We supply small bench equipment and consumables to biology laboratories. Customers want a mini centrifuge on every bench for short spins, and we expect to sell 20,000 a year.

1. It spins twelve 1.5 or 2 ml tubes (body 10.8 mm, rim 13 mm, 39 mm long below the rim) and four strips of eight 0.2 ml tubes (pitch 9 mm, shoulder 6.0 mm, rim 7 mm, 20 mm long). Users change between the two many times a day and lose loose parts. Single 0.5 ml tubes (body 7.8 mm, rim 10 mm) and 0.2 ml tubes must fit too.
2. At least 2,500 g at the tips of 1.5 ml tubes and strips. One fixed speed, nothing to set.
3. At speed within 10 s, and stopped within 5 s of ending the run.
4. One gloved hand closes, starts, ends and opens it, with 15 N at most.
5. The motor must not run with the lid open, even if someone pokes a tool into whatever senses the lid. Users must see the rotor with the lid shut.
6. One full 3 g tube without a counterweight must not make the machine walk or throw anything loose.
7. The rotor comes off for cleaning without tools, with under 40 N. Spills must not reach the motor or the mains. Surfaces are wiped daily with detergent and 70% ethanol.
8. With the lid shut and the cord out, it fits 210 x 210 mm of bench and 150 mm of height. Under 2 kg without the cord.
9. The open lid takes a 10 N push at its edge while the case is held.
10. 220 V, standard detachable cord (IEC 60320 C13 plug), rooms of 5 to 40 °C, under 55 dB(A) at 1 m.
11. Thirty runs a day of up to a minute, for five years.
12. Cost to make: 35 euros, packed.
13. We mould plastics and rubber, cut, press, turn and mill metal, and assemble. Local suppliers cast, forge, extrude, wind springs, plate, print and build circuit boards.

The designer's answer:

**What the tubes and the speed ask**

1. *Speed.* A 1.5 ml tube at 45 degrees in a bench-sized bowl puts its tip about 60 mm from the axis. There 2,500 g needs 6,100 rpm. I take 7,000 rpm: 733² x 0.06 / 9.81 = 3,290 g.
2. *Load cases.* One unmatched 3 g tube, with its mass at 45 mm, pulls 0.003 x 0.045 x 733² = 73 N, turning 117 times a second. Twelve tubes store about 20 J. Five years of 250 days are 37,500 lid openings.

**One rotor for tubes and strips**

3. Two rotors would give the user a loose part and us a second mould. One rotor does both: twelve 11.0 mm holes in a 45 degree cone, and above them a square rim with four rows of eight 6.2 mm holes, leaning 50 degrees. The end tubes of a strip reach furthest out, about 66 mm. That sets the bowl, 143 mm across at the top, and so the 180 mm case.
4. Smaller tubes use moulded adapters that hang in the large holes.

**A motor that reaches 7,000 rpm**

5. A two-pole induction motor stays under 3,000 rpm at 50 Hz and would need a 250 mm radius for 2,500 g. A universal motor is fast enough, but loud and with mains at its brushes. I use an 18 V brushed DC motor, 36 x 38 mm, driving the rotor directly. A soft-start regulator feeds it. A relay puts 0.47 ohm across it to brake.

**Living with one unmatched tube**

6. Bolted to the case, the motor would pass 73 N into a machine that weighs 14 N. So motor, plate and a 580 g steel ballast stand on three rubber buffers, about 0.8 kg in all with the rotor. The buffers give 3 x 4.5 = 13.5 N/mm sideways, a critical speed near 1,240 rpm. Up and down it is near 3,200 rpm. Both lie under half the running speed, the second only just.
7. Above them the mass shifts only 3 x 45 / 800 = 0.17 mm, which puts about 2 N into the case. Rocking adds to this; I estimate a 0.6 mm orbit at the rotor. During run-up, posts and ribs in the case stop the ballast after 1.2 mm sideways or down and 1.5 mm up.
8. The ballast surrounds the motor. Under it, even as a thinner plate without the hole, it would raise the rotor by about 20 mm and break the 150 mm limit.

**Holding the rotor without a tool**

9. A nut needs a tool or works loose. The hub has a cone of 12 degrees a side, steep enough not to jam, and two sprung prongs whose barbs pull the rotor down. Spin throws the prongs outward, so they hold harder. The unmatched tube lifts the rotor with 73 x tan 12° = 16 N at most; the barbs let go at an estimated 27 N. Two keys carry the torque.

**A lid that is also the start button**

10. Pressing the lid down works a bought push-push latch with its own contact. A second press frees the lid, and two torsion springs lift it: about 130 N mm against the lid's 88. At 85 degrees its weight lies behind the hinge, so it stays up. Nothing here keeps a hand from the coasting rotor: that need is missed. It takes a solenoid lock with a standstill sensor, which holds the lid until the rotor stands, while a second press still ends the run. Where its bolt grips the lid, and how the lid opens after a power cut, must be worked out before release; its price weighs on the 35 euros.
11. The latch spring reaches 9.8 N when the lid meets its two stop lugs. At the finger that is 9.8 x 162.5 / 151 + 0.5 = 11 N.
12. The lid is clear polycarbonate, so the rotor shows. A 10 N push at the open edge, 173 mm from the pin, acts on a heel about 7.5 mm below the pin: 230 N. The pin therefore runs through both ears, two beds in the case and a middle eye. On average the beds see 230 / (2 x 6.3 x 2.5) = 7 MPa.

**Dead when open**

13. The latch contact alone could be poked. A sealed switch at the hinge lies in series with it, and a cam on the lid's eye holds that switch open from about 20 degrees on. Below that, a gap of nearly 60 mm at the front, a tool in the latch could still start the motor. So a magnet in the lid's front, 4 mm across and 3 mm thick, closes a reed switch under the bowl's rim, in series with the other two. With the lid latched, their middles are 15 mm apart: 1,200 mT x 37.7 / (2π x 15³) = 2.1 mT, and the reed needs 1.5 at most. It opens at 0.5 mT or sooner, so at 24 mm, with the lid's edge about 10 mm up. As that edge overlaps the rim by 5 mm, the slit is then 5 mm high.

**Where spills go**

14. The bowl floor falls 3 mm outward from the motor opening. A rubber collar closes that opening, and the hub's rim overhangs its lip. The latch window drains through a cup in the base. The lid overlaps the bowl's rim by 5 mm.

**Making**

- Housing (flame-retardant PP, which stands ethanol), base (flame-retardant ABS, which shrinks less round the snap-in mains parts) and lid (PC): injection moulded, with drafted ribs and walls of about 2.5 mm.
- Rotor, PA6-GF30: injection moulded without slides. The mould halves meet inside every slanted hole, which leaves small flats. This saves 44 moving cores.
- Hub, acetal: injection moulded, with a slide under each barb.
- Adapters, PP: injection moulded, with thin even walls.
- Collar (EPDM) and feet (NBR): pressed rubber, with small undercuts that strip.
- Motor plate: stamped from 1.52 mm steel and plated.
- Ballast: laser-cut 15.88 mm plate, drilled and tapped; no casting pattern and no faces to machine.
- Hinge pin: headed stainless steel, hardened. Springs: wound wire.
- Label: die-cut polyester.
- Bought: motor, buffers, latch, lid switch, reed switch, magnet, inlet with fuse, rocker switch, screws. The drive board is built outside.

**Assembly**

1. Snap the feet into the base.
2. Join ballast, plate, motor and buffers; screw the buffers to the base.
3. Fit board, inlet, rocker switch and earth screw; wire them.
4. Fit collar and latch to the housing, then springs, lid and pin, magnet, label, reed switch and lid switch. Light-cured glue holds and covers the magnet. Such glue doesn't hold on the housing's PP, as the label's soft adhesive does, so the reed switch is pressed in between three thin ribs in its socket.
5. Plug in the interlock, close the case and drive four screws from below.
6. Press on the hub, with an anvil through the base under the shaft. It goes on after the case is closed, because its rim is wider than the collar's mouth.
7. Snap on the rotor, and set the speed through the base.

**Check against the brief**

1. Tubes: met; 12 and 32 holes, with adapters for the rest.
2. 2,500 g: met; about 3,160 g at the innermost strip tips and 3,260 g at the 1.5 ml tips.
3. Run-up and stop: to be tested; estimated 6.5 s and 3 s.
4. One hand, 15 N: met; 11 N on the lid's finger dent.
5. Dead when open: to be tested; by the sum, a tool in the latch starts nothing once the lid's edge is about 10 mm up. Below that it still could, with a slit of 5 mm at most over the bowl's rim. This stays open: we must ask the buyer whether such a slit counts as an open lid. Visible rotor: met.
6. Unmatched tube: to be tested. There is no imbalance cut-out.
7. Rotor removal: to be tested; estimated 27 N. Spills and wiping: to be tested, above all ethanol on the lid's stressed ears.
8. Size: met; 180 x 186 x 135 mm. Mass: met; 1.45 kg.
9. Push on the open lid: to be tested; a mean of 7 MPa in the beds.
10. Cord: met; the C14 inlet takes the C13 plug. Supply: inlet and rocker switch are rated 250 V, the drive board is still to be tested at 220 V. Heat and noise: to be tested; slots under motor and board let air in.
11. Life: to be tested, brushes and lid springs first.
12. Cost: not costed.

The main weak spot is that nothing locks the lid while the rotor coasts. Opening it brakes the rotor, but until the lock is fitted, anyone running a prototype should switch off and watch it stop first. The model doesn't have the solenoid lock and its standstill sensor.

design.py (build123d, millimetres) builds the pieces and their assembly, and ends with product, the parts list, where each made piece names the folder of its shop programs. Its other words: bodies: what moves as one, the first standing still; joins: how the copies of a body hold; joints: a tree, each at 0 in the pose drawn; after: joints that move first; holds_by: the pair that keeps a setting, or hand, or load; stops: copies that meet at the end of a range; followers: pushed along until they touch; springs: their two ends; order: each copy with the way it comes from, and how far; show: about six seconds of the product at work; comes_out: pulls right out; along: threaded on before the wire is fixed; beside: lies by the product; limbs: a latch, tab or flap that bends as part of its piece; yearly: how many are made in a year; spec: the ratings, loads, sizes and flows of such a product; harnesses: wires and cables with their ends, holds and runs, cut to length. Part 1 of 2:

FILE: design.py
"""Mini centrifuge, 7000 rpm, with a 2-in-1 rotor. The lid stands open."""
from math import copysign, cos, degrees, radians, sin, tan

from build123d import *


WALL, DRAFT = 2.5, 1
CUT, KEEP = Mode.SUBTRACT, Mode.INTERSECT
SIDES = (1, -1)

# Case
FOOT_H, SEAM_Z, LEDGE_Z, STEP_Z, RIM_Z, BOWL_Z = 7, 19, 69.5, 79, 80.5, 47
FLOOR_Z, UNDER_Z = FOOT_H + WALL, BOWL_Z - WALL
SLOPE_R, GUTTER_R, GUTTER_Z = 31, 50, 44  # the bowl's floor falls away from the collar, under the tips of 45 mm tubes
GUTTER_UNDER = GUTTER_Z - WALL
HALF, CORNER, BASE_LEAN = 90, 64, 8
SKIRT = [(SEAM_Z, HALF, CORNER), (44, 89, 75.5), (LEDGE_Z, 86.5, 85.5)]  # z, half width, corner radius
LEDGE_R, STEP_R, BOWL_R, BOWL_FLOOR_R, COLLAR_HOLE_R, COLLAR_SQUEEZE = 82.5, 78, 71.5, 69.5, 24.5, 0.3
LUG_ANGLE, LUG_Z = 58, 73.9
LIP_R, LIP_Z = 7.5, 61  # the collar's mouth
TONGUE_IN, TONGUE_H = 1.6, 1.5
FEET = [(59 * i, 59 * j) for i in SIDES for j in SIDES]
FOOT_STEM = 6
CASE_SCREWS, POST_D, POST_Z = [(30 * i, 46 * j) for i in SIDES for j in SIDES], 10, 30
PILOT_D, CLEAR_D, WASHER_T = 2.2, 3.4, 0.8  # for the 2.9 screws
VENTS, VENT_W, VENT_L = [(5 * i, 0) for i in (-3, -2, -1, 1, 2, 3)] + [(60 + 5 * i, -28) for i in range(-3, 4)], 2, 24

# Rear panel: IEC 60320 C14 inlet with fuse drawer, and rocker switch
PANEL_X, PANEL_Y, PANEL_T, PANEL_Z, PANEL_RIBS = 28.5, 89.8, 2, 48, (-27.2, 6.6, 27.2)
INLET_X, INLET_Z, INLET_W, INLET_H = -11, 28, 27.2, 31
ROCKER_X, ROCKER_Z, ROCKER_W, ROCKER_H, ROCKER_SWING = 17, 30, 12.8, 19, 24
REAR_NOTCH = ((0.3 - PANEL_X, PANEL_X - 0.3), (80, 94.5), (SEAM_Z, PANEL_Z - 1), 3)  # x, y, z, draft
WINDOWS = [(INLET_X, INLET_Z, INLET_W, INLET_H), (ROCKER_X, ROCKER_Z, ROCKER_W, ROCKER_H)]

# In the rocker switch, a sprung plunger rides over the ridge of the contact blade and tips it; depths are from the rocker's pivot
ROCKER_OFF = Pos(ROCKER_X, PANEL_Y, ROCKER_Z) * Rot(-ROCKER_SWING / 2, 0, 0)
TOGGLE, TRUNNION_R = ROCKER_OFF * Rot(90, 0, 0), 0.9
TOGGLE_SEAT, TOGGLE_STEM, TOGGLE_D, TOGGLE_L, TOGGLE_TIP, TOGGLE_TRAVEL, TOGGLE_WIRE = -2, 5.8, 2.6, 4, 0.8, 1, 0.35
KNIFE, BLADE_L, BLADE_W, BLADE_T, BLADE_FLANK, BLADE_SLOPE, BLADE_SWING = 7.8, 12, 4, 0.4, 3, 14, 8
BLADE_DROP, FLANK_OFF = BLADE_FLANK * tan(radians(BLADE_SLOPE)), BLADE_SLOPE + BLADE_SWING / 2
TOGGLE_OUT = TOGGLE_TIP + (KNIFE * cos(radians(FLANK_OFF)) - BLADE_T * cos(radians(BLADE_SLOPE)) - TOGGLE_TIP) / cos(radians(FLANK_OFF + ROCKER_SWING / 2))

# Label: flat in the middle, rolled back along a slanted line at each side
LABEL_Y, LABEL_Z, LABEL_H, LABEL_T, LABEL_LIFT, LABEL_LEAN = -89.7, 22.5, 40.5, 0.25, 0.03, 3.8
LABEL_LOW, LABEL_HIGH, LABEL_CORNER = 34.5, 43.5, 4.5
ROLL_X, ROLL_SLANT, ROLL_R, ROLL_ANGLE = 23, 25, 66, 36
LABEL_PLANE = Plane((0, LABEL_Y, LABEL_Z), (1, 0, 0), (0, -cos(radians(LABEL_LEAN)), sin(radians(LABEL_LEAN))))

# Lid and hinge
OPEN, LID_R, LID_Z, TOP_Z = 85, 86, 75.5, 135
DOME_R = (LID_R**2 + (TOP_Z - LID_Z) ** 2) / (2 * (TOP_Z - LID_Z))
HINGE_Y, HINGE_Z, PIN_D = 87.5, 80.5, 2.5
BLOCK_X, BLOCK_Z, BACK_Y, KNUCKLE_X, KNUCKLE_Z = 22, 83, 92.5, 9.5, 85.4
HOOD_X, HOOD_Y, ROOF_Z, HOOD_Z, APRON_R, APRON_Z = 30.5, 96, 86.2, 89.2, 81.5, 80
NOTCH_X, NOTCH_Y, NOTCH_Z = 3.2, 83.6, 75.4
EYE_X, EYE_R, CAM_R, CAM_RAMP = 2.1, 3, 4.5, 20  # the lid's middle eye, in the block's notch
HEAD_X, PIN_HEAD = HOOD_X - 1, (3.6, 1)
PIN_L = HEAD_X + HOOD_X
PAD_TILT, PAD_DEPTH, PAD_R = 38, 3, 26
PAD = Pos(0, 0, TOP_Z - DOME_R) * Rot(PAD_TILT, 0, 0) * Pos(0, 0, DOME_R - PAD_DEPTH + PAD_R)
OPENED = Pos(0, HINGE_Y, HINGE_Z) * Rot(-OPEN, 0, 0) * Pos(0, -HINGE_Y, -HINGE_Z)

# Lid springs
WIRE, COIL_R, COILS, PITCH, COIL_X, PRELOAD = 0.9, 2.7, 8, 0.95, 15.7, 14
FIXED_LEG, LID_LEG, HOOK_R, HOOK = 9, 12.5, 1.6, 1.6
HOOK_X = COIL_X + PITCH * COILS + HOOK_R

# Interlock: the push-push latch's own contact, in series with a switch that the lid's cam holds open from 20 degrees on
LATCH_Y, LATCH_Z, LATCH_TRAVEL, OVERTRAVEL = -75, 70, 4, 2.5  # it trips 1 past latched, and the lugs stop the lid at 1.9
LATCH_L, LATCH_TAGS = 20, 5
LATCH_SPRING_D, LATCH_WIRE, LATCH_SPRING_L, LATCH_SEAT = 2.9, 0.45, 19.5, -18.5  # between a pocket in the case's floor and a slot in the slider
STRIKER_Z, STRIKER_H, STRIKER_NECK, JAW_X, JAW_Z, JAW_SPLAY = 70.7, 3, 1.2, 3.3, 2, 18
SWITCH_X, SWITCH_Z, SWITCH_L, SWITCH_T, SWITCH_H = 2, NOTCH_Z - 2.2, 13.3, 5.3, 7
PLUNGER_D, PLUNGER_H, PLUNGER_TRAVEL, BOOT_D = 1.7, 4.2, 2.1, 3.4  # it trips at 0.8
SWITCH_SCREW, SWITCH_UNDER = (SWITCH_X - SWITCH_L / 2 - 3.3, HINGE_Y - 1.8), SWITCH_Z - SWITCH_H
REED, REED_D, REED_L, REED_Z = (21, -72.3), 4, 14, STEP_Z - 2  # a reed switch, also in series, under a magnet in the lid
MAGNET_D, MAGNET_H, MAGNET_Z = 4, 3, RIM_Z + 3

# Rotor
ROTOR_T, SEAT_Z, DISH_Z, DECK_Z, BOSS_Z = 2.8, 63, 72, 85.5, 79
DISH_R, BOSS_R, BORE_R, BORE_Z, FLAT_Y = 24, 11.5, 7.5, BOSS_Z - WALL, -3.6
TUBES, TUBE_D, TUBE_R, CONE = 12, 11, 32, 45  # tube 1.5 and tube 2 holes
STRIP, STRIP_D, STRIP_PITCH = 8, 6.2, 9  # tube 0.2 holes, pitch 9
DECK, DECK_FLAT, FLANGE, FLANGE_W, TRIM_R = 39.2, 35.5, 50, 9.5, 56.5
TUBE_SEAT = Plane((TUBE_R, 0, DISH_Z + TUBE_R - DISH_R), (1, 0, 1), (-1, 0, 1))
FLANGE_PLANE = Plane((DECK, 0, DECK_Z), (cos(radians(FLANGE)), 0, sin(radians(FLANGE))), (-sin(radians(FLANGE)), 0, cos(radians(FLANGE))))
STRIP_SEAT = FLANGE_PLANE.shift_origin(FLANGE_PLANE.from_local_coords((FLANGE_W / 2, 0)))
SHUT_OFF = 4  # lean of the faces on which the mould's halves meet in each hole
TAPER, TAPER_Z, KEY_W, KEY_R, KEY_Z = 12, 74.5, 2.8, 5.8, 68.5  # the hub's cone and two opposed keys
PRONG_X, PRONG_T, PRONG_ROOT, PRONG_Z, BARB_R, PINCH = 4.4, 2.2, 65.5, 87, 8.1, 6
BARB_SLOPE, BARB_KNEE, BARB_RAMP, PRONG_PRELOAD = 30, 7.7, 45, 0.4

# Drive: motor, plate and ballast stand as one mass on three rubber mounts, and have SWAY to their stops
MOTOR_D, MOTOR_L, MOTOR_Z, MOTOR_BOSS, MOTOR_HOLES = 36, 38, 53, 13, [(0, 12.5), (0, -12.5)]
SHAFT_D, SHAFT_FLAT, SHAFT_PRESS, FLAT_Z, SHAFT_Z, TAB_Z = 3.17, 1.1, 0.04, 69.5, 76, 17
MOUNT_R, MOUNT_D, MOUNT_H, MOUNT_Z, ARMS, SWAY = 27, 10, 10, 11, (60, 180, 300), 1.2
MOUNTS = [(MOUNT_R * cos(radians(a)), MOUNT_R * sin(radians(a))) for a in ARMS]
STUD_D, STUD_L, STUD_CLEAR, MOUNT_THREAD, MOUNT_UNDER = 4, 10, 4.6, 4.5, MOUNT_Z - 2
BALLAST_X, BALLAST_Y, BALLAST_T, BALLAST_HOLE, BALLAST_NOTCH = 34, 44, 15.88, MOTOR_D + 2, POST_D / 2 + SWAY + 0.2
BALLAST_Z, EARTH = MOUNT_Z + MOUNT_H, (-3, 31)
PLATE_T, PLATE_R, PLATE_Z, ARM_W, ARM_R, BEND_R = 1.52, 16.5, BALLAST_Z + BALLAST_T, 14, 18.5, 1.5

# Supply and drive board
BOARD_X, BOARD_Z, BOARD_T, TRIMMER = 60, 14.5, 1.6, (10, -48)
BOARD_OUTLINE = [(-23, -58), (13, -58), (23, -42), (23, 42), (13, 58), (-23, 58)]
BOARD_HOLES = [(-18.5, 53), (-18.5, -53), (18.5, 22), (18.5, -39)]
BOARD_SCREWS = [(BOARD_X + x, y) for x, y in BOARD_HOLES]
FLOOR_HOLES, FLOOR_HOLE_D = [(0, LATCH_Y), (0, 0), (BOARD_X + TRIMMER[0], TRIMMER[1])], 4

# Adapters, as (radius, depth) from the mouth: the bore, and the outside under the flange
ADAPTER_R, ADAPTER_FLANGE = 6.5, 1.2
LARGE_ADAPTER = [(4.6, 0), (4.2, 0.5), (4.05, 20)], [(5.4, ADAPTER_FLANGE), (5.2, 20, 0.5)]  # tube 0.5 hole
SMALL_ADAPTER = [(3.2, 0), (3.1, 0.5), (3.02, 9), (3.02 - 9 * tan(radians(17 / 2)), 18)], [(5.4, ADAPTER_FLANGE), (5.3, 9), (3.7, 18, 0.5)]  # tube 0.2 hole


def outline(plane, points):
    """A face through points (u, v) or (u, v, corner radius)."""
    with BuildSketch(plane) as sketch:
        with BuildLine():
            Polyline([p[:2] for p in points], close=True)
        make_face()
        for u, v, radius in (p for p in points if len(p) == 3):
            fillet(sketch.vertices().sort_by_distance((u, v, 0))[0], radius)
    return sketch.sketch


def turned(points, mode=Mode.ADD):
    """An outline of (radius, z), revolved about Z."""
    return revolve(outline(Plane.XZ, points), Axis.Z, mode=mode)


def prism(plane, points, width, mode=Mode.ADD):
    """An outline, extruded evenly to both sides of its plane."""
    return extrude(outline(plane, points), width / 2, both=True, mode=mode)


def block(x, y, z, draft=0, mode=Mode.ADD):
    """A box over the spans x and y, which narrows by its draft from z[0] to z[1]."""
    with BuildSketch(Plane((sum(x) / 2, sum(y) / 2, z[0]), (1, 0, 0), (0, 0, z[1] - z[0]))) as sketch:
        Rectangle(abs(x[1] - x[0]), abs(y[1] - y[0]))
    return extrude(sketch.sketch, abs(z[1] - z[0]), taper=draft, mode=mode)


def pegs(places, d, z, draft=0, mode=Mode.ADD):
    """Round pegs of diameter d at z[1], which widen by their draft toward z[0]."""
    r, h = d / 2, z[1] - z[0]
    ends = [Plane((x, y, z[0]), z_dir=(0, 0, h)) for x, y in places]
    add([Solid.make_cone(r + abs(h) * tan(radians(draft)), r, abs(h), p) if draft else Solid.make_cylinder(r, abs(h), p) for p in ends], mode=mode)


def rounded_square(z, inset, half=HALF, corner=CORNER):
    with BuildSketch(Plane.XY.offset(z)) as sketch:
        RectangleRounded(2 * (half - inset), 2 * (half - inset), corner - inset)
    return sketch.sketch


def span(half):
    return (-half, half)


def mirrored(points):
    return points + [(-p[0], *p[1:]) for p in reversed(points)]


def stop_ribs(z):
    """From each case screw's post, 5 past the ballast's edge."""
    for x, y in CASE_SCREWS:
        block((x - 0.9, x + 0.9), (y, y - copysign(BALLAST_NOTCH + 5, y)), z, 0.5)


def label_outline(margin=0):
    with BuildSketch(Plane.XZ) as sketch:
        add(outline(Plane.XY, [(x, z, LABEL_CORNER) for x, z in ((LABEL_LOW, LABEL_Z), (LABEL_HIGH, LABEL_Z + LABEL_H), (-LABEL_HIGH, LABEL_Z + LABEL_H), (-LABEL_LOW, LABEL_Z))]))
        offset(amount=margin)
    return sketch.sketch


def label_room(margin, lift=0):
    """All that lies in front of the label's seat, within its outline."""
    line = LABEL_PLANE * Pos(ROLL_X, 0, -ROLL_R) * Rot(0, 0, ROLL_SLANT) * Rot(90, 0, 0)
    with BuildPart() as seat:
        with BuildSketch(Plane(line)):
            with BuildLine():
                roll = CenterArc((0, 0), ROLL_R + lift, 90, -60)
                Polyline(roll @ 0, (-60, ROLL_R + lift), (-60, 0), ((roll @ 1).X, 0), roll @ 1)
            make_face()
        extrude(amount=70, both=True)
        split(bisect_by=Plane.YZ)
        mirror(about=Plane.YZ)
    with BuildPart() as room:
        extrude(label_outline(margin), HALF + 30, dir=(0, -1, 0))
        block(span(HALF), (1, -70), (0, TOP_Z), mode=CUT)
        add(seat.part, mode=CUT)
    return room.part


def make_housing():
    with BuildPart() as room:
        loft([rounded_square(z, WALL + 0.1, half, corner) for z, half, corner in SKIRT])
        split(bisect_by=Plane.XY.offset(LEDGE_Z - WALL), keep=Keep.BOTTOM)
        turned([(0, 60), (81.2, 60), (81.2, LEDGE_Z - WALL), (76.4, STEP_Z - 2), (0, STEP_Z - 2)])
        turned([(0, UNDER_Z), (SLOPE_R, UNDER_Z), (GUTTER_R, GUTTER_UNDER), (BOWL_FLOOR_R + WALL - 0.15, GUTTER_UNDER, 4 + WALL), (BOWL_R + WALL, RIM_Z), (0, RIM_Z)], CUT)
        block(span(8.5), (-70, LATCH_Y - 4), (RIM_Z, LATCH_Z - WALL), DRAFT, CUT)  # wall round the latch pocket
    with BuildPart() as lug:
        prism(Plane.XZ, [(STEP_R, LEDGE_Z - 1), (86, LEDGE_Z - 1), (85.7, LUG_Z), (STEP_R, LUG_Z)], 6)
        block((70, 90), span(2.7), (LEDGE_Z - 1, LUG_Z), 2, KEEP)
    with BuildPart() as housing:
        loft([rounded_square(z, 0, half, corner) for z, half, corner in SKIRT])
        turned([(0, LEDGE_Z), (LEDGE_R, LEDGE_Z), (STEP_R, STEP_Z), (BOWL_R, RIM_Z), (0, RIM_Z)])
        for s in SIDES:  # lugs that stop the lid, cored from below
            with Locations(Rot(0, 0, s * LUG_ANGLE - 90)):
                add(lug.part)
                add(block((80.3, 83.5), span(1), (LEDGE_Z - 3, LUG_Z - 2.5), DRAFT, Mode.PRIVATE), mode=CUT)
                add(block((80.6, 81.6), span(1.3), (LUG_Z, LUG_Z - 1), DRAFT, Mode.PRIVATE), mode=CUT)
        # Hinge block
        block(span(BLOCK_X + 0.3), (82, BACK_Y + 0.3), (PANEL_Z, KNUCKLE_Z), 0.5)
        fillet(housing.edges().filter_by(Axis.X).group_by(Axis.Z)[-1], 4.5)
        block(span(PANEL_X + 3), (75, BACK_Y + 1), (SEAM_Z, PANEL_Z + 3), DRAFT)
        add(room.part, mode=CUT)
        block(span(PANEL_X + 0.9), (76, PANEL_Y + 1.1), (SEAM_Z, PANEL_Z + 0.5), DRAFT, CUT)
        block(*REAR_NOTCH, mode=CUT)
        block(span(BLOCK_X - 2), (77, HINGE_Y + COIL_R + WIRE / 2 + 0.25), (PANEL_Z, LEDGE_Z - WALL), 0.5, CUT)
        block(span(BLOCK_X - 2.2), (84.5, HINGE_Y + COIL_R + WIRE / 2 + 0.08), (LEDGE_Z - WALL, 75.5), 0.5, CUT)
        block(span(COIL_X - 3), (84.8, 90.2), (75.5, 77.5), DRAFT, CUT)
        for s in SIDES:  # a trough that beds the pin, deeper at the coil
            block((s * KNUCKLE_X, s * (BLOCK_X + 1)), (81, HOOD_Y), (BLOCK_Z, ROOF_Z), -DRAFT, CUT)
            block((s * KNUCKLE_X, s * (BLOCK_X + 1)), (HINGE_Y - 3.4, HINGE_Y + 3.4), (BLOCK_Z, HINGE_Z + 0.6), DRAFT, CUT)
            block((s * (COIL_X - 1.2), s * (BLOCK_X + 1)), (HINGE_Y - 3.4, HINGE_Y + 3.4), (BLOCK_Z, HINGE_Z - 3.2), DRAFT, CUT)
            block((s * (COIL_X - 2.4), s * (BLOCK_X - 1)), (87.2, BACK_Y - 1), (76, HINGE_Z - FIXED_LEG - 1.8), DRAFT)
            block((s * (COIL_X - 1), s * (BLOCK_X - 4)), (88.5, HINGE_Y + COIL_R + WIRE / 2 + 0.08), (HINGE_Z, HINGE_Z - FIXED_LEG - 0.5), 0.5, CUT)
        # Seat of the lid switch under the notch, hole for its plunger and boss for its screw
        block(span(NOTCH_X + 1.8), (84, BACK_Y - 1), (78, SWITCH_Z), DRAFT)
        pegs([(0, HINGE_Y)], BOOT_D + 0.3, (SWITCH_Z, NOTCH_Z + 1), DRAFT, CUT)
        pegs([SWITCH_SCREW], 6, (78, SWITCH_UNDER + 0.3), 0.5)
        pegs([SWITCH_SCREW], PILOT_D, (SWITCH_UNDER, NOTCH_Z), 0.6, CUT)
        # Socket of the reed switch, under the bowl's rim
        pegs([REED], 6.2, (REED_Z + 0.2, REED_Z - REED_L), 0.5)
        pegs([REED], REED_D + 0.1, (REED_Z - REED_L, REED_Z), 0.3, CUT)
        # Three ribs in the socket, which grip harder toward its end
        pegs([(REED[0] + 2.4 * cos(radians(a)), REED[1] + 2.4 * sin(radians(a))) for a in ARMS], 0.8, (REED_Z + 0.5, REED_Z - REED_L + 2), 0.25)
        block(span(NOTCH_X), (NOTCH_Y, HOOD_Y), (ROOF_Z, NOTCH_Z), 0.5, CUT)  # notch for the lid's eye; it drains to the rear
        with Locations((0, HINGE_Y, HINGE_Z)):
            Cylinder(PIN_D / 2 - 0.04, 2 * BLOCK_X, rotation=(0, 90, 0), mode=CUT)
        # Bowl
        turned([(0, BOWL_Z), (SLOPE_R, BOWL_Z, 20), (GUTTER_R, GUTTER_Z, 40), (BOWL_FLOOR_R, GUTTER_Z, 4), (BOWL_R, RIM_Z), (0, RIM_Z)], CUT)
        pegs([(0, 0)], 2 * COLLAR_HOLE_R, (UNDER_Z, BOWL_Z), mode=CUT)
        # Latch window, and the hole in its floor
        block(span(6.7), (LATCH_Y - 2.35, LATCH_Y + 2.35), (RIM_Z, LATCH_Z), 0.5, CUT)
        block(span(5.9), (LATCH_Y - 2.4, LATCH_Y + 2.4), (GUTTER_Z + 2, LATCH_Z), 0.5, CUT)
        # Screw bosses, with ribs that stop the ballast from above, and the rebate for the base's tongue
        pegs(CASE_SCREWS, 6, (GUTTER_UNDER, POST_Z), DRAFT)
        stop_ribs((GUTTER_Z - 1, PLATE_Z + SWAY + 0.3))
        pegs(CASE_SCREWS, PILOT_D, (POST_Z, GUTTER_UNDER + 0.5), 0.6, CUT)
        extrude(rounded_square(SEAM_Z, TONGUE_IN - 0.3), TONGUE_H + 0.3, taper=3, mode=CUT)
        add(label_room(0.2), mode=CUT)
    return housing.part


def make_label():
    with BuildPart() as label:
        add(label_room(0, LABEL_LIFT))
        add(label_room(1, LABEL_LIFT + LABEL_T), mode=CUT)
    return label.part


def make_base():
    with BuildPart() as base:
        extrude(rounded_square(SEAM_Z, 0), SEAM_Z - FOOT_H, dir=(0, 0, -1), taper=BASE_LEAN)
        fillet(base.edges().group_by(Axis.Z)[0], 3.5)
        extrude(rounded_square(SEAM_Z, TONGUE_IN), TONGUE_H, taper=3)
        extrude(rounded_square(SEAM_Z + TONGUE_H, WALL), SEAM_Z + TONGUE_H - FLOOR_Z, dir=(0, 0, -1), taper=BASE_LEAN, mode=CUT)
        fillet(base.faces().filter_by(Plane.XY).sort_by_distance((0, 0, FLOOR_Z))[0].edges(), 1)
        # Rear panel
        block(span(PANEL_X + 0.5), (PANEL_Y - PANEL_T - 0.35, HALF + 1), (FLOOR_Z, PANEL_Z), 0.5)
        block(span(PANEL_X + 0.6), (PANEL_Y, HOOD_Y), (FLOOR_Z, PANEL_Z), mode=CUT)
        for x in PANEL_RIBS:
            block((x - 1.05, x + 1.05), (80, PANEL_Y - 1), (FLOOR_Z, PANEL_Z - 2), 0.5)
        for x, z, w, h in WINDOWS:
            block((x - w / 2 - 0.1, x + w / 2 + 0.1), (84, HOOD_Y), (z - h / 2 - 0.1, z + h / 2 + 0.1), mode=CUT)
        # Hollow posts for the case screws, which stop the ballast sideways and from below; pads for the mounts, posts for the board
        pegs(CASE_SCREWS, POST_D, (FLOOR_Z, POST_Z), DRAFT)
        pegs(CASE_SCREWS, POST_D + 1, (FLOOR_Z, BALLAST_Z - SWAY), DRAFT)
        stop_ribs((FLOOR_Z, BALLAST_Z - SWAY))
        pegs(CASE_SCREWS, 6.4, (FOOT_H, POST_Z - WALL), DRAFT, CUT)
        pegs(CASE_SCREWS, CLEAR_D, (FOOT_H, POST_Z), mode=CUT)
        pegs(MOUNTS, 13.5, (FLOOR_Z, MOUNT_Z), 3)
        pegs(MOUNTS, 9, (FOOT_H, MOUNT_UNDER), 3, CUT)
        pegs(MOUNTS, STUD_CLEAR, (FOOT_H, MOUNT_Z), mode=CUT)
        pegs(BOARD_SCREWS, 6, (FLOOR_Z, BOARD_Z), DRAFT)
        pegs(BOARD_SCREWS, PILOT_D, (BOARD_Z, FLOOR_Z - 1), 0.6, CUT)
        pegs(FEET, FOOT_STEM, (FOOT_H, FLOOR_Z), mode=CUT)
        # A cup that drains what is spilt into the latch, and the ways to the motor's shaft and the speed trimmer
        pegs([(0, LATCH_Y)], 18, (FLOOR_Z, FLOOR_Z + 4), DRAFT)
        pegs([(0, LATCH_Y)], 15, (FLOOR_Z + 4, FLOOR_Z), DRAFT, CUT)
        pegs(FLOOR_HOLES, FLOOR_HOLE_D, (FOOT_H, FLOOR_Z), mode=CUT)
        with BuildSketch(Plane.XY.offset(FOOT_H)):
            with Locations(VENTS):
                SlotOverall(VENT_L, VENT_W, rotation=90)
        extrude(amount=WALL, mode=CUT)
    return base.part


def make_foot():
    stem = FOOT_STEM / 2
    with BuildPart() as foot:
        turned([(6, 0), (8.5, 0, 1.2), (9.5, FOOT_H), (stem, FOOT_H), (stem, FLOOR_Z), (stem + 0.8, FLOOR_Z), (stem - 0.5, FLOOR_Z + 2.3), (0, FLOOR_Z + 2.3), (0, FLOOR_Z + 1), (1.3, FLOOR_Z + 1), (1.5, FOOT_H - 2), (5.8, FOOT_H - 2, 1)])
    return foot.part


def dome(inset):
    with BuildPart() as cap:
        with BuildSketch(Plane.XZ):
            with Locations((0, TOP_Z - DOME_R)):
                Circle(DOME_R - inset)
            with Locations((0, LID_Z)):
                Rectangle(DOME_R, DOME_R, align=Align.MIN, mode=KEEP)
        revolve(axis=Axis.Z)
    return cap.part


def press_pad(inset):
    """The barrel that dents the oval finger pad into the dome."""
    with BuildPart() as barrel:
        with BuildSketch():
            with BuildLine():
                crown = ThreePointArc((-30, PAD_R + inset - 3.5), (0, PAD_R + inset), (30, PAD_R + inset - 3.5))
                Polyline(crown @ 0, (-30, 0), (30, 0), crown @ 1)
            make_face()
        revolve(axis=Axis.X)
    return PAD * barrel.part


def heel_z(y):
    """The heel's face, which lies flat on the back of the hinge block when the lid is open."""
    return HINGE_Z + (BACK_Y + 0.07 - HINGE_Y - (y - HINGE_Y) * cos(radians(OPEN))) / sin(radians(OPEN))


def lid_eye():
    """Carries the heel's load to the pin between its two beds; its ribs locate the lid sideways, and its cam works the lid switch."""
    with BuildPart() as eye:
        with BuildSketch(Plane.YZ.shift_origin((0, HINGE_Y, HINGE_Z))) as cam:
            Circle(CAM_R)
            Polygon((0, 0), (0, -EYE_R), (CAM_R + 1, -EYE_R - (CAM_R + 1) * tan(radians(CAM_RAMP))), (CAM_R + 1, 0), align=None, mode=KEEP)
            fillet(cam.vertices().sort_by(Axis.Y)[0], 2)
            Polygon((-EYE_R, 0), (CAM_R, 0), (CAM_R + 0.1, ROOF_Z + 1 - HINGE_Z), (-EYE_R - 0.1, ROOF_Z + 1 - HINGE_Z), align=None)
            Circle(EYE_R)
        extrude(amount=NOTCH_X, both=True)
        block(span(EYE_X), (80, HOOD_Y), (ROOF_Z + 1, NOTCH_Z), 0.5, KEEP)
        block(span(NOTCH_X - 0.2), (HINGE_Y + 2.3, HINGE_Y + 4), (ROOF_Z + 1, HINGE_Z - 1), 0.5)
    return eye.part


def make_lid():
    """Drawn shut."""
    hook_y, heel = HINGE_Y - LID_LEG - HOOK_R, HOOD_Y - 1.5
    with BuildPart() as room:
        add(dome(WALL))
        add(press_pad(WALL), mode=CUT)
    with BuildPart() as hood:
        prism(Plane.YZ, [(60, LID_Z), (HOOD_Y, LID_Z, heel_z(HOOD_Y) - LID_Z), (HOOD_Y - 0.2, HOOD_Z, 2), (60, HOOD_Z)], 2 * HOOD_X)
        block(span(HOOD_X), (50, 100), (LID_Z, HOOD_Z), DRAFT, KEEP)
    with BuildPart() as hood_room:
        prism(Plane.YZ, [(60, LID_Z), (100, LID_Z), (100, heel_z(100)), (heel, heel_z(heel)), (heel - 1.5, ROOF_Z), (60, ROOF_Z)], 2 * HOOD_X)
        block(span(HOOD_X - WALL), (50, 110), (LID_Z, HOOD_Z), DRAFT, KEEP)
    with BuildPart() as apron:  # curved wall in front of the hinge, notched for the springs' legs
        turned([(APRON_R - 1.7, APRON_Z), (APRON_R - 0.2, APRON_Z), (APRON_R, ROOF_Z + 1), (APRON_R - 2, ROOF_Z + 1)])
        block(span(HOOD_X - 1), (60, 90), (LID_Z, HOOD_Z), mode=KEEP)
        for s in SIDES:
            block((s * (HOOK_X - HOOK_R - 1.2), s * (HOOK_X + 1)), (60, 90), (APRON_Z, BLOCK_Z + 1), DRAFT, CUT)
    with BuildPart() as ribs:
        for s in SIDES:
            # Bearing pad inside the ear; rib for the spring's hook, with a notch in place of a cross hole
            block((s * (HOOD_X - 4.3), s * (HOOD_X - 1)), (HINGE_Y - 3, HINGE_Y + 3), (ROOF_Z + 1, HINGE_Z - 3), DRAFT)
            block((s * HOOK_X, s * (HOOK_X + 1.8)), (69, 76.3), (100, HINGE_Z + 1), 0.5)
            block((s * (HOOK_X - 1), s * (HOOK_X + 2.5)), (hook_y - 0.7, hook_y + 0.7), (HINGE_Z, HINGE_Z + COIL_R + WIRE / 2), mode=CUT)
        block(span(15), (LATCH_Y - 2.6, LATCH_Y - 0.8), (100, RIM_Z + 2.5), 0.5)  # web and ribs that brace the striker
        for x, y in ((4.5, -71.5), (11.2, -73.5)):
            for s in SIDES:
                block((s * x - 0.8, s * x + 0.8), (-84, y), (100, RIM_Z + 2.5), 0.5)
        block(span(2.8), (LATCH_Y - 1.6, LATCH_Y + 1.6), (100, LID_Z), 0.5)
        # Socket of the magnet, cored further up
        pegs([REED], 6.6, (100, RIM_Z + 2.5), 0.5)
        pegs([REED], MAGNET_D + 0.1, (RIM_Z + 2.5, MAGNET_Z + MAGNET_H), 0.5, CUT)
        pegs([REED], 3, (RIM_Z + 2.5, 88.5), 0.5, CUT)
        add(dome(WALL / 2), mode=KEEP)
    with BuildPart() as striker:
        prism(Plane.XZ.offset(-LATCH_Y), mirrored([(STRIKER_NECK, LID_Z), (STRIKER_NECK, STRIKER_Z + STRIKER_H), (2.6, STRIKER_Z + STRIKER_H), (2.6, STRIKER_Z + 1.4), (1.5, STRIKER_Z)]), 4)
        prism(Plane.YZ.shift_origin((0, LATCH_Y, 0)), mirrored([(1.35, LID_Z), (0.7, STRIKER_Z)]), 6, KEEP)  # lead-in
    with BuildPart() as lid:
        add(dome(0))
        add(hood.part)
        fillet([lid.edges().sort_by_distance((s * HOOD_X, 78, HINGE_Z + 1))[0] for s in SIDES], 4)
        add([press_pad(0), room.part, hood_room.part], mode=CUT)
        add([ribs.part, striker.part, apron.part, lid_eye()])
        with Locations((0, HINGE_Y, HINGE_Z)):
            Cylinder(PIN_D / 2 + 0.12, 2 * HOOD_X, rotation=(0, 90, 0), mode=CUT)
            with Locations([(s * HOOD_X, 0) for s in SIDES]):
                Cylinder(PIN_HEAD[0] / 2 + 0.2, 2 * (HOOD_X - HEAD_X + 0.5), rotation=(0, 90, 0), mode=CUT)
    return lid.part


def make_hinge_pin():
    """One pin through both ears, the block and the middle eye. Its knurl is drawn plain."""
    with BuildPart() as pin:
        r, (head, height) = PIN_D / 2, PIN_HEAD
        turned([(0, -PIN_L), (r - 0.3, -PIN_L), (r, 0.6 - PIN_L), (r, 0), (head / 2, 0), (head / 2, height, 0.5), (0, height)])
    return pin.part


def make_spring(side):
    """About the hinge axis, X. One leg points down into the block, the other hooks into the lid's rib."""
    turns = COILS + (90 - OPEN) / 360
    with BuildPart() as spring:
        with BuildLine() as path:
            coil = Helix(PITCH, PITCH * turns, COIL_R, mode=Mode.PRIVATE).moved(Plane((COIL_X, 0, 0), (0, 1, 0), (1, 0, 0)).location)
            up, out = Vector(0, -cos(radians(OPEN)), sin(radians(OPEN))), Vector(1, 0, 0)
            tip, knee = coil @ 0 - Vector(0, 0, FIXED_LEG), coil @ 1 + up * LID_LEG
            Line(tip, coil @ 0)
            add(coil)
            Line(coil @ 1, knee)
            hook = TangentArc(knee, knee + (up + out) * HOOK_R, tangent=up)
            Line(hook @ 1, hook @ 1 + out * HOOK)
        with BuildSketch(Plane(tip)):
            Circle(WIRE / 2)
        sweep(path=path.wire(), transition=Transition.TRANSFORMED)
    return spring.part if side > 0 else spring.part.mirror(Plane.YZ)


def rotor_hole(seat, d, slope):
    """A bore square to the wall, with the two flats on which the mould's halves meet."""
    jump, t = ROTOR_T * tan(radians(slope + SHUT_OFF)) / 2, ROTOR_T
    with BuildPart() as hole:
        pegs([(0, 0)], d, (0.9, -t - 0.3))
        prism(Plane.XZ, [(-0.3, 0.9), (jump + 0.3, 0.9), (jump + 0.3, 0), (0.3, -t), (0.3, -t - 0.3), (-jump - 0.3, -t - 0.3), (-jump - 0.3, -t), (-0.3, 0)], d + 0.1)
    return hole.part.moved(seat.location)


def rotor_tray(points):
    """A square with round corners, from its section through one side."""
    with BuildPart() as tray:
        section = outline(Plane.XZ.offset(-DECK_FLAT), [(DECK_FLAT, points[0][1]), *points, (DECK_FLAT, points[-1][1])])
        side = extrude(section, 2 * DECK_FLAT, dir=(0, -1, 0), mode=Mode.PRIVATE)
        corner = revolve(section, Axis((DECK_FLAT, DECK_FLAT, 0), (0, 0, 1)), 90, mode=Mode.PRIVATE)
        with PolarLocations(0, 4):
            add([side, corner])
        block(span(DECK_FLAT), span(DECK_FLAT), (points[0][1], points[-1][1]))
    return tray.part


def on_flange(along, out=0):
    p = FLANGE_PLANE.from_local_coords((along, 0, -out))
    return (p.X, p.Z)


def on_taper(z, out=0):
    return (BORE_R + (BORE_Z - z) * tan(radians(TAPER)) + out, z)


def boss_hole():
    with BuildSketch(Plane.XY.offset(BORE_Z)) as sketch:
        Circle(BORE_R)
        split(bisect_by=Plane.XZ.offset(-FLAT_Y), keep=Keep.BOTTOM)
    return sketch.sketch


def make_rotor():
    under, rise, heel = DISH_Z - ROTOR_T, DECK_Z - DISH_Z, ROTOR_T * tan(radians(CONE / 2))
    with BuildPart() as rotor:
        add(rotor_tray([on_flange(-ROTOR_T * tan(radians(FLANGE / 2)), ROTOR_T), on_flange(FLANGE_W, ROTOR_T), on_flange(FLANGE_W), on_flange(0)]))
        turned([(0, DECK_Z - 4), (TRIM_R + 6, DECK_Z - 4), (TRIM_R - 0.3, DECK_Z + 8), (0, DECK_Z + 8)], KEEP)
        turned([(0, under), (DISH_R + heel, under, 3), (DISH_R + heel + rise, DECK_Z - ROTOR_T), (0, DECK_Z - ROTOR_T)])
        turned([(0, DISH_Z), (DISH_R, DISH_Z, 2), (DISH_R + rise, DECK_Z), (0, DECK_Z)], CUT)
        with PolarLocations(0, TUBES, 180 / TUBES):
            add(rotor_hole(TUBE_SEAT, TUBE_D, CONE), mode=CUT)
        row = [Pos(0, STRIP_PITCH * (k - (STRIP - 1) / 2)) * rotor_hole(STRIP_SEAT, STRIP_D, FLANGE) for k in range(STRIP)]
        with PolarLocations(0, 4):
            add(row, mode=CUT)
        # Boss with a D hole above
        turned([(0, SEAT_Z), (BOSS_R + 0.9, SEAT_Z), (BOSS_R + 1, under), (BOSS_R, DISH_Z), (BOSS_R - 0.2, BOSS_Z, 1.5), (0, BOSS_Z)])
        turned([(0, SEAT_Z), on_taper(SEAT_Z, 0.5), on_taper(SEAT_Z + 1), on_taper(BORE_Z), (0, BORE_Z)], CUT)
        for s in SIDES:
            block(span(KEY_W / 2), (s * KEY_R, s * (BOSS_R - 1)), (BORE_Z, KEY_Z), 3)
        extrude(boss_hole(), WALL, mode=CUT)
    return rotor.part


def shaft_section(z, less=0):
    with BuildSketch(Plane.XY.offset(z)) as sketch:
        Circle((SHAFT_D - less) / 2)
        split(bisect_by=Plane.YZ.offset(SHAFT_FLAT - less / 2), keep=Keep.BOTTOM)
    return sketch.sketch


def make_hub():
    """The same both ways round. The barbs' slopes pull the rotor on to the taper, and harder as spin throws them outward; their steeper outer ramps let a hand pull it off."""
    half, slope = -FLAT_Y - 0.15, tan(radians(BARB_SLOPE))
    knee_z = BOSS_Z + (BARB_KNEE - BORE_R) * slope
    ridges = [p for k in range(3) for p in ((6.6 - 0.3 * k, 83.6 + 1.1 * k), (7 - 0.3 * k, 83.9 + 1.1 * k), (6.9 - 0.3 * k, 84.4 + 1.1 * k))]
    with BuildPart() as barb:
        turned([(0, BOSS_Z - 1.5 * slope), (BORE_R - 1.5, BOSS_Z - 1.5 * slope), (BARB_KNEE, knee_z), (BARB_R, knee_z + (BARB_R - BARB_KNEE) * tan(radians(BARB_RAMP))), (BARB_R, BOSS_Z + 1), *ridges, (5.9, PRONG_Z), (0, PRONG_Z)])
    with BuildPart() as prong:  # drawn free, further out than it sits
        add(Pos(PRONG_PRELOAD, 0) * barb.part)
        block((PRONG_X, PRONG_X + PRONG_T), span(half), (PRONG_ROOT, BOSS_Z))
        block((PRONG_X, 12), span(half), (PRONG_ROOT, PRONG_Z), 0.5, KEEP)
    with BuildPart() as hub:
        # Taper, slotted for the prongs and the rotor's keys; its rim has a drip groove and overhangs the collar's lip
        turned([(0, SEAT_Z), (8, SEAT_Z), (8.2, SEAT_Z + 0.7), (9, SEAT_Z + 0.7), (9.2, SEAT_Z), on_taper(SEAT_Z), on_taper(TAPER_Z - 0.5), on_taper(TAPER_Z, -0.4), (0, TAPER_Z)])
        block(span(12), span(half + 1.1), (TAPER_Z, PRONG_ROOT), 0.5, CUT)
        block(span(1.2), span(KEY_R), (PRONG_ROOT, TAPER_Z), 0.5)
        for s in SIDES:
            block(span(KEY_W / 2 + 0.1), (s * (KEY_R - 0.3), s * 12), (BORE_Z, PRONG_ROOT), 3, CUT)
        pegs([(0, 0)], 6.2, (PRONG_ROOT, BOSS_Z - 0.2), 0.5)  # its head stops the pinched prongs
        with PolarLocations(0, 2):
            add(prong.part)
        bore = (SHAFT_D - SHAFT_PRESS) / 2
        turned([(0, SEAT_Z), (bore + 0.4, SEAT_Z), (bore, PRONG_ROOT), (bore, FLAT_Z + 0.7), (0, FLAT_Z + 0.7)], CUT)
        extrude(shaft_section(FLAT_Z, SHAFT_PRESS), SHAFT_Z - FLAT_Z, mode=CUT)
    return hub.part


def make_collar():
    """Its groove and flange are squeezed on the bowl's floor. The lip round the shaft, under the hub."""
    r, seat = COLLAR_HOLE_R + COLLAR_SQUEEZE, BOWL_Z - COLLAR_SQUEEZE
    with BuildPart() as collar:
        turned([(r, seat), (29, seat), (29, BOWL_Z + 1.2), (26.3, BOWL_Z + 1.5), (24.4, 52, 5), (24.2, 59.7, 4), (LIP_R + 1.7, 60), (LIP_R + 1.3, LIP_Z), (LIP_R, LIP_Z), (LIP_R + 0.1, 58.6), (22.8, 58.3, 2.6),
                (23, UNDER_Z - 2), (r - 0.6, UNDER_Z - 2), (r + 0.8, UNDER_Z), (r, UNDER_Z)])
    return collar.part


def make_motor_plate():
    t, top, leg = PLATE_T, MOTOR_Z + PLATE_T, ARM_R + PLATE_T
    with BuildPart() as arm:
        prism(Plane.XZ, [(0, MOTOR_Z), (ARM_R, MOTOR_Z, BEND_R), (ARM_R, PLATE_Z, BEND_R + t), (MOUNT_R, PLATE_Z), (MOUNT_R, PLATE_Z + t), (leg, PLATE_Z + t, BEND_R), (leg, top, BEND_R + t), (0, top)], ARM_W)
        pegs([(MOUNT_R, 0)], ARM_W, (PLATE_Z, PLATE_Z + t))
    with BuildPart() as plate:
        pegs([(0, 0)], 2 * PLATE_R, (MOTOR_Z, top))
        with Locations([Rot(0, 0, a) for a in ARMS]):
            add(arm.part)
        for places, d in (([(0, 0)], MOTOR_BOSS + 0.2), (MOTOR_HOLES, CLEAR_D), (MOUNTS, STUD_CLEAR)):
            pegs(places, d, (PLATE_Z, top), mode=CUT)
    return plate.part


def ballast_outline():
    with BuildSketch() as sketch:
        Rectangle(2 * BALLAST_X, 2 * BALLAST_Y)
        with Locations(CASE_SCREWS):
            Circle(BALLAST_NOTCH, mode=CUT)
        fillet(sketch.vertices(), 1)
    return sketch.sketch


def make_ballast():
    with BuildPart() as ballast:
        extrude(ballast_outline(), BALLAST_T)
        for places, d in (([(0, 0)], BALLAST_HOLE), (MOUNTS + [EARTH], STUD_D)):
            pegs(places, d, (0, BALLAST_T), mode=CUT)
    return ballast.part


def make_board():
    with BuildPart() as board:
        extrude(outline(Plane.XY, BOARD_OUTLINE), BOARD_T, dir=(0, 0, 1))
        pegs(BOARD_HOLES, 3.2, (0, BOARD_T), mode=CUT)
    return board.part


def make_adapter(bore, outside):
    """Outside like a tube 1.5, inside a tube 0.5 or tube 0.2 hole; it stands on its flange."""
    with BuildPart() as adapter:
        turned([(ADAPTER_R, 0), (ADAPTER_R, ADAPTER_FLANGE), *outside, *reversed(bore)])
    return adapter.part


# Bought parts

def make_motor():
    with BuildPart() as motor:
        r, low = MOTOR_D / 2, MOTOR_Z - MOTOR_L
        turned([(SHAFT_D / 2 + 0.02, low - 2.5), (5, low - 2.5), (5, low), (r, low), (r, MOTOR_Z, 1.5), (MOTOR_BOSS / 2, MOTOR_Z), (MOTOR_BOSS / 2, MOTOR_Z + 3), (SHAFT_D / 2 + 0.02, MOTOR_Z + 3)])
        pegs(MOTOR_HOLES, 3, (MOTOR_Z, MOTOR_Z - 5), mode=CUT)
        for s in SIDES:
            block((3 * s - 1.4, 3 * s + 1.4), (2 - r, -r - 3), (TAB_Z - 0.25, TAB_Z + 0.25))
    return motor.part


def make_motor_shaft():
    """Under its flat a knurl grips the hub; drawn plain."""
    with BuildPart() as shaft:
        pegs([(0, 0)], SHAFT_D, (MOTOR_Z - MOTOR_L - 2.5, FLAT_Z))
        extrude(shaft_section(FLAT_Z), SHAFT_Z - FLAT_Z)
    return shaft.part


def make_mount():
    with BuildPart() as mount:
        r, stud = MOUNT_D / 2, STUD_D / 2
        turned([(0, MOUNT_THREAD), (stud, MOUNT_THREAD), (stud, 0), (r, 0), (r, MOUNT_H), (stud, MOUNT_H), (stud, MOUNT_H + STUD_L), (0, MOUNT_H + STUD_L)])
    return mount.part


def make_latch_case():
    with BuildPart() as case:
        prism(Plane.XZ, mirrored([(6.4, 1.5), (6.4, 0), (5.65, 0), (5.65, -WALL), (6.2, -WALL), (5.65, -6), (5.65, -LATCH_L)]), 4.3)
        block(span(4.6), span(1.55), (1.5, -8), mode=CUT)
        block(span(5.05), span(1.55), (-8, -9 - LATCH_TRAVEL - OVERTRAVEL), mode=CUT)
        pegs([(0, 0)], LATCH_SPRING_D + 0.15, (LATCH_SEAT, -8), mode=CUT)
        for x in span(LATCH_TAGS / 2):
            block((x - 0.9, x + 0.9), span(0.2), (-LATCH_L, -LATCH_L - 3))
    return case.part


def make_latch_slider():
    anvil = STRIKER_Z + LATCH_TRAVEL - LATCH_Z
    with BuildPart() as slider:
        prism(Plane.XZ, mirrored([(2, anvil), (2, JAW_Z - 0.1), (4.55, JAW_Z - 0.1), (4.55, -8), (5, -8), (5, -9)]), 3)
        with Locations([(s * JAW_X, 0, JAW_Z) for s in SIDES]):
            Cylinder(0.62, 3, rotation=(90, 0, 0), mode=CUT)
        block(span(LATCH_SPRING_D / 2 + 0.1), span(2), (LATCH_SEAT, LATCH_SEAT + LATCH_SPRING_L), mode=CUT)
    return slider.part


def make_latch_jaw():
    hook = STRIKER_Z + LATCH_TRAVEL + STRIKER_H + 0.05 - LATCH_Z - JAW_Z
    with BuildPart() as jaw:
        prism(Plane.XZ, [(-0.4, 0), (0.4, 0), (1.25, 3.5), (1.25, 5), (0.5, 7.2), (-1.8, 6.6), (-1.8, hook), (-0.4, hook)], 3)
        Cylinder(0.6, 3, rotation=(90, 0, 0))
    return jaw.part

def make_coil_spring(d, wire, length):
    with BuildPart() as spring:
        turned([(d / 2 - wire, 0), (d / 2, 0), (d / 2, length), (d / 2 - wire, length)])
    return spring.part


def make_microswitch():
    """Its top at z = 0, the plunger on the axis."""
    with BuildPart() as body:
        block((SWITCH_X - SWITCH_L / 2, SWITCH_X + SWITCH_L / 2), span(SWITCH_T / 2), (0, -SWITCH_H))
        pegs([(0, 0)], BOOT_D, (0, 1.6))
        pegs([(0, 0)], PLUNGER_D + 0.04, (1.6, -1 - PLUNGER_TRAVEL), mode=CUT)
    return body.part


def make_plunger():
    with BuildPart() as plunger:
        turned([(0, 0), (PLUNGER_D / 2, 0, 0.8), (PLUNGER_D / 2, -PLUNGER_H - 1), (0, -PLUNGER_H - 1)])
    return plunger.part


def make_reed_switch():
    """Its top at z = 0, the leads below."""
    with BuildPart() as reed:
        turned([(0, 0), (REED_D / 2, 0), (REED_D / 2, -REED_L), (0, -REED_L)])
    return reed.part


def make_magnet():
    with BuildPart() as magnet:
        turned([(0, 0), (MAGNET_D / 2, 0), (MAGNET_D / 2, MAGNET_H), (0, MAGNET_H)])
    return magnet.part


def panel_body(w, h, depth, flange, tabs):
    """A snap-in body: the panel's face at y = 0, tabs 4.8 at its back."""
    with BuildPart() as body:
        block(span(w / 2 + flange), (0, 2), span(h / 2 + flange))
        block(span(w / 2), (0, -depth), span(h / 2))
        prism(Plane.XY, mirrored([(w / 2 + 0.7, -PANEL_T - 0.3), (w / 2, -PANEL_T - 5)]), 8)
        for x, z in tabs:
            block((x - 0.25, x + 0.25), (-depth, -depth - 7), (z - 2.4, z + 2.4))
    return body.part


INLET_TABS, INLET_DEPTH = {"L": (7, 4), "N": (-7, 4), "E": (0, 8)}, 18
ROCKER_TABS, ROCKER_DEPTH = {"1": (0, 4), "2": (0, -4)}, 11


def make_inlet():
    with BuildPart() as inlet:
        add(panel_body(INLET_W, INLET_H, INLET_DEPTH, 1.5, INLET_TABS.values()))
        prism(Plane.XZ, mirrored([(7.5, 13), (12.2, 8.3), (12.2, -3.5)]), 32, CUT)  # C14 mouth
        for name, (x, z) in INLET_TABS.items():
            block((x - 1, x + 1), (-16, 0 if name == "E" else -3), (z - 3, z + 1))
        block(span(11), (2, 2.8), (-14, -6))  # fuse drawer
    return inlet.part


def make_switch_body():
    """Its ledges stop the rocker. On the floor stand the blade's knife edge, its rest and the fixed contact."""
    floor, contact = 1 - ROCKER_DEPTH, -KNIFE - BLADE_DROP - BLADE_L / 2 * sin(radians(BLADE_SWING / 2))
    with BuildPart() as body:
        add(panel_body(ROCKER_W, ROCKER_H, ROCKER_DEPTH, 1, ROCKER_TABS.values()))
        block(span(5.05), (2, -3), span(8.2), mode=CUT)
        block(span(BLADE_W / 2 + 0.2), (-3, floor), span(BLADE_L / 2 + 0.2), mode=CUT)
        Cylinder(TRUNNION_R + 0.03, ROCKER_W, rotation=(0, 90, 0), mode=CUT)
        prism(Plane.YZ, [(floor, 0.8), (floor, -0.8), (-KNIFE, 0)], BLADE_W)
        for s in SIDES:
            block(span(1), (floor, contact), (s * (BLADE_L / 2 - 2), s * BLADE_L / 2))
    return body.part


def make_rocker():
    with BuildPart() as rocker:
        prism(Plane.YZ, [(-2, 5), (-2, -5), (0, -7.5), (4, -6.7), (3, 0), (4, 6.7), (0, 7.5)], 10)
        Cylinder(TRUNNION_R, ROCKER_W - 0.4, rotation=(0, 90, 0))
        block(span(2), (-2, -TOGGLE_STEM), span(2))
        with BuildSketch(Plane.XZ.offset(TOGGLE_SEAT)):
            Circle(TOGGLE_D / 2 + 0.05)
        extrude(amount=TOGGLE_STEM - TOGGLE_SEAT, mode=CUT)
    return rocker.part


def make_rocker_plunger():
    """Its tip at z = 0."""
    with BuildPart() as plunger:
        turned([(0, -TOGGLE_L), (TOGGLE_D / 2, -TOGGLE_L), (TOGGLE_D / 2, -2 * TOGGLE_TIP), (TOGGLE_TIP, -TOGGLE_TIP), (0, -TOGGLE_TIP)])
        with Locations((0, 0, -TOGGLE_TIP)):
            Sphere(TOGGLE_TIP)
    return plunger.part


def make_contact_blade():
    """About its knife edge, X."""
    under = [(-BLADE_DROP, -BLADE_L / 2), (-BLADE_DROP, -BLADE_FLANK), (0, 0), (-BLADE_DROP, BLADE_FLANK), (-BLADE_DROP, BLADE_L / 2)]
    with BuildPart() as blade:
        prism(Plane.YZ, under + [(y + BLADE_T, z) for y, z in reversed(under)], BLADE_W)
    return blade.part


def make_screw(d, length, head, height):
    """Pan head with a cross recess."""
    with BuildPart() as screw:
        turned([(0, -length), (0.3 * d, -length), (d / 2, 0.3 * d - length), (d / 2, 0), (head / 2, 0), (head / 2, height, height / 2), (0, height)])
        block(span(0.45 * d), span(0.1 * d), (height, height / 2), mode=CUT)
        block(span(0.1 * d), span(0.45 * d), (height, height / 2), mode=CUT)
    return screw.part


def make_washer(bore, d):
    with BuildPart() as washer:
        turned([(bore / 2, 0), (d / 2, 0), (d / 2, WASHER_T), (bore / 2, WASHER_T)])
    return washer.part


if __name__ == "__main__":
    foot, mount, jaw = make_foot(), make_mount(), make_latch_jaw()
    adapter_05, adapter_02 = make_adapter(*LARGE_ADAPTER), make_adapter(*SMALL_ADAPTER)
    long_tapping, tapping = make_screw(2.9, 13, 5.5, 2.4), make_screw(2.9, 6.5, 5.5, 2.4)
    m3, m4, lock_washer = make_screw(3, 5, 5.6, 2.4), make_screw(4, 6, 8, 3.1), make_washer(4.3, 8)
    hinge, latch, switch = Pos(0, HINGE_Y, HINGE_Z), Pos(0, LATCH_Y, LATCH_Z), Pos(0, HINGE_Y, SWITCH_Z)
    rocker, flip = Pos(ROCKER_X, PANEL_Y, ROCKER_Z), Rot(180, 0, 0)
    assembly = Compound(children=[
        Location() * make_base(),  # Base-1
        Location() * make_housing(),  # Housing-1
        Location() * make_label(),  # Label-1
        *[Pos(p) * foot for p in FEET],  # Foot
        OPENED * make_lid(),  # Lid-1
        hinge * Rot(0, 90, 0) * Pos(0, 0, HEAD_X) * make_hinge_pin(),  # Hinge pin-1
        hinge * make_spring(1),  # Right spring-1
        hinge * make_spring(-1),  # Left spring-1
        Location() * make_rotor(),  # Rotor-1
        Location() * make_hub(),  # Hub-1
        Location() * make_collar(),  # Collar-1
        Location() * make_motor(),  # Motor-1
        Location() * make_motor_shaft(),  # Motor shaft-1
        Location() * make_motor_plate(),  # Motor plate-1
        *[Pos(*p, MOUNT_Z) * mount for p in MOUNTS],  # Mount
        Pos(0, 0, BALLAST_Z) * make_ballast(),  # Ballast-1
        Pos(BOARD_X, 0, BOARD_Z) * make_board(),  # Board-1
        latch * make_latch_case(),  # Latch case-1
        latch * make_latch_slider(),  # Latch slider-1
        latch * Pos(0, 0, LATCH_SEAT) * make_coil_spring(LATCH_SPRING_D, LATCH_WIRE, LATCH_SPRING_L),  # Latch spring-1
        *[latch * Rot(0, 0, a) * Pos(JAW_X, 0, JAW_Z) * Rot(0, JAW_SPLAY, 0) * jaw for a in (0, 180)],  # Latch jaw
        switch * make_microswitch(),  # Lid switch-1
        hinge * Pos(0, 0, -CAM_R) * make_plunger(),  # Lid switch plunger-1
        Pos(*REED, REED_Z) * make_reed_switch(),  # Reed switch-1
        OPENED * Pos(*REED, MAGNET_Z) * make_magnet(),  # Magnet-1
        Pos(INLET_X, PANEL_Y, INLET_Z) * make_inlet(),  # Mains inlet-1
        rocker * make_switch_body(),  # Mains switch-1
        ROCKER_OFF * make_rocker(),  # Rocker-1
        TOGGLE * Pos(0, 0, TOGGLE_SEAT) * make_coil_spring(TOGGLE_D, TOGGLE_WIRE, TOGGLE_OUT - TOGGLE_L - TOGGLE_SEAT),  # Rocker spring-1
        TOGGLE * Pos(0, 0, TOGGLE_OUT) * make_rocker_plunger(),  # Rocker plunger-1
        rocker * Pos(0, -KNIFE) * Rot(BLADE_SWING / 2, 0, 0) * make_contact_blade(),  # Contact blade-1
        *[Pos(*p, POST_Z - WALL) * flip * long_tapping for p in CASE_SCREWS],  # Case screw
        *[Pos(*p, BOARD_Z + BOARD_T) * tapping for p in BOARD_SCREWS],  # Board screw
        Pos(*SWITCH_SCREW, SWITCH_UNDER - WASHER_T) * make_washer(3.2, 9),  # Switch washer-1
        Pos(*SWITCH_SCREW, SWITCH_UNDER - WASHER_T) * flip * tapping,  # Switch screw-1
        *[Pos(*p, MOTOR_Z + PLATE_T) * m3 for p in MOTOR_HOLES],  # Motor screw, thread lock
        *[Pos(*p, PLATE_Z + PLATE_T) * m4 for p in MOUNTS],  # Ballast screw, nylon patch
        *[Pos(*p, MOUNT_UNDER - WASHER_T) * lock_washer for p in MOUNTS],  # Mount washer
        *[Pos(*p, MOUNT_UNDER - WASHER_T) * flip * m4 for p in MOUNTS],  # Mount screw
        Pos(*EARTH, PLATE_Z) * lock_washer,  # Earth washer-1
        Pos(*EARTH, PLATE_Z + WASHER_T) * m4,  # Earth screw-1
        *[Pos(x, 100) * adapter_05 for x in (40, 54)],  # Large adapter
        *[Pos(x, 114) * adapter_02 for x in (40, 54)],  # Small adapter
    ])


def made(folder, material, finish, **more):
    return {"folder": folder, "material": material, "finish": finish, **more}


def bought(name, finish, material, grams, **more):
    return {"bought": name, "finish": finish, "material": material, "grams": grams, **more}


def copies(name, count):
    return [f"{name}-{k + 1}" for k in range(count)]


def put(names, way, travel=60):
    return {"put": names, "from": way, "travel": travel}


def inlet_tab(name):
    x, z = INLET_TABS[name]
    return {"on": "Mains inlet-1", "by": "spade 4.8", "at": [INLET_X + x, PANEL_Y - INLET_DEPTH - 1, INLET_Z + z], "out": FRONT}


def rocker_tab(name):
    x, z = ROCKER_TABS[name]
    return {"on": "Mains switch-1", "by": "spade 4.8", "at": [ROCKER_X + x, PANEL_Y - ROCKER_DEPTH - 1, ROCKER_Z + z], "out": FRONT}


def by_bowl(angle, z, r=79):
    """A place between the bowl and the skirt."""
    return [round(r * cos(radians(angle)), 1), round(r * sin(radians(angle)), 1), z]
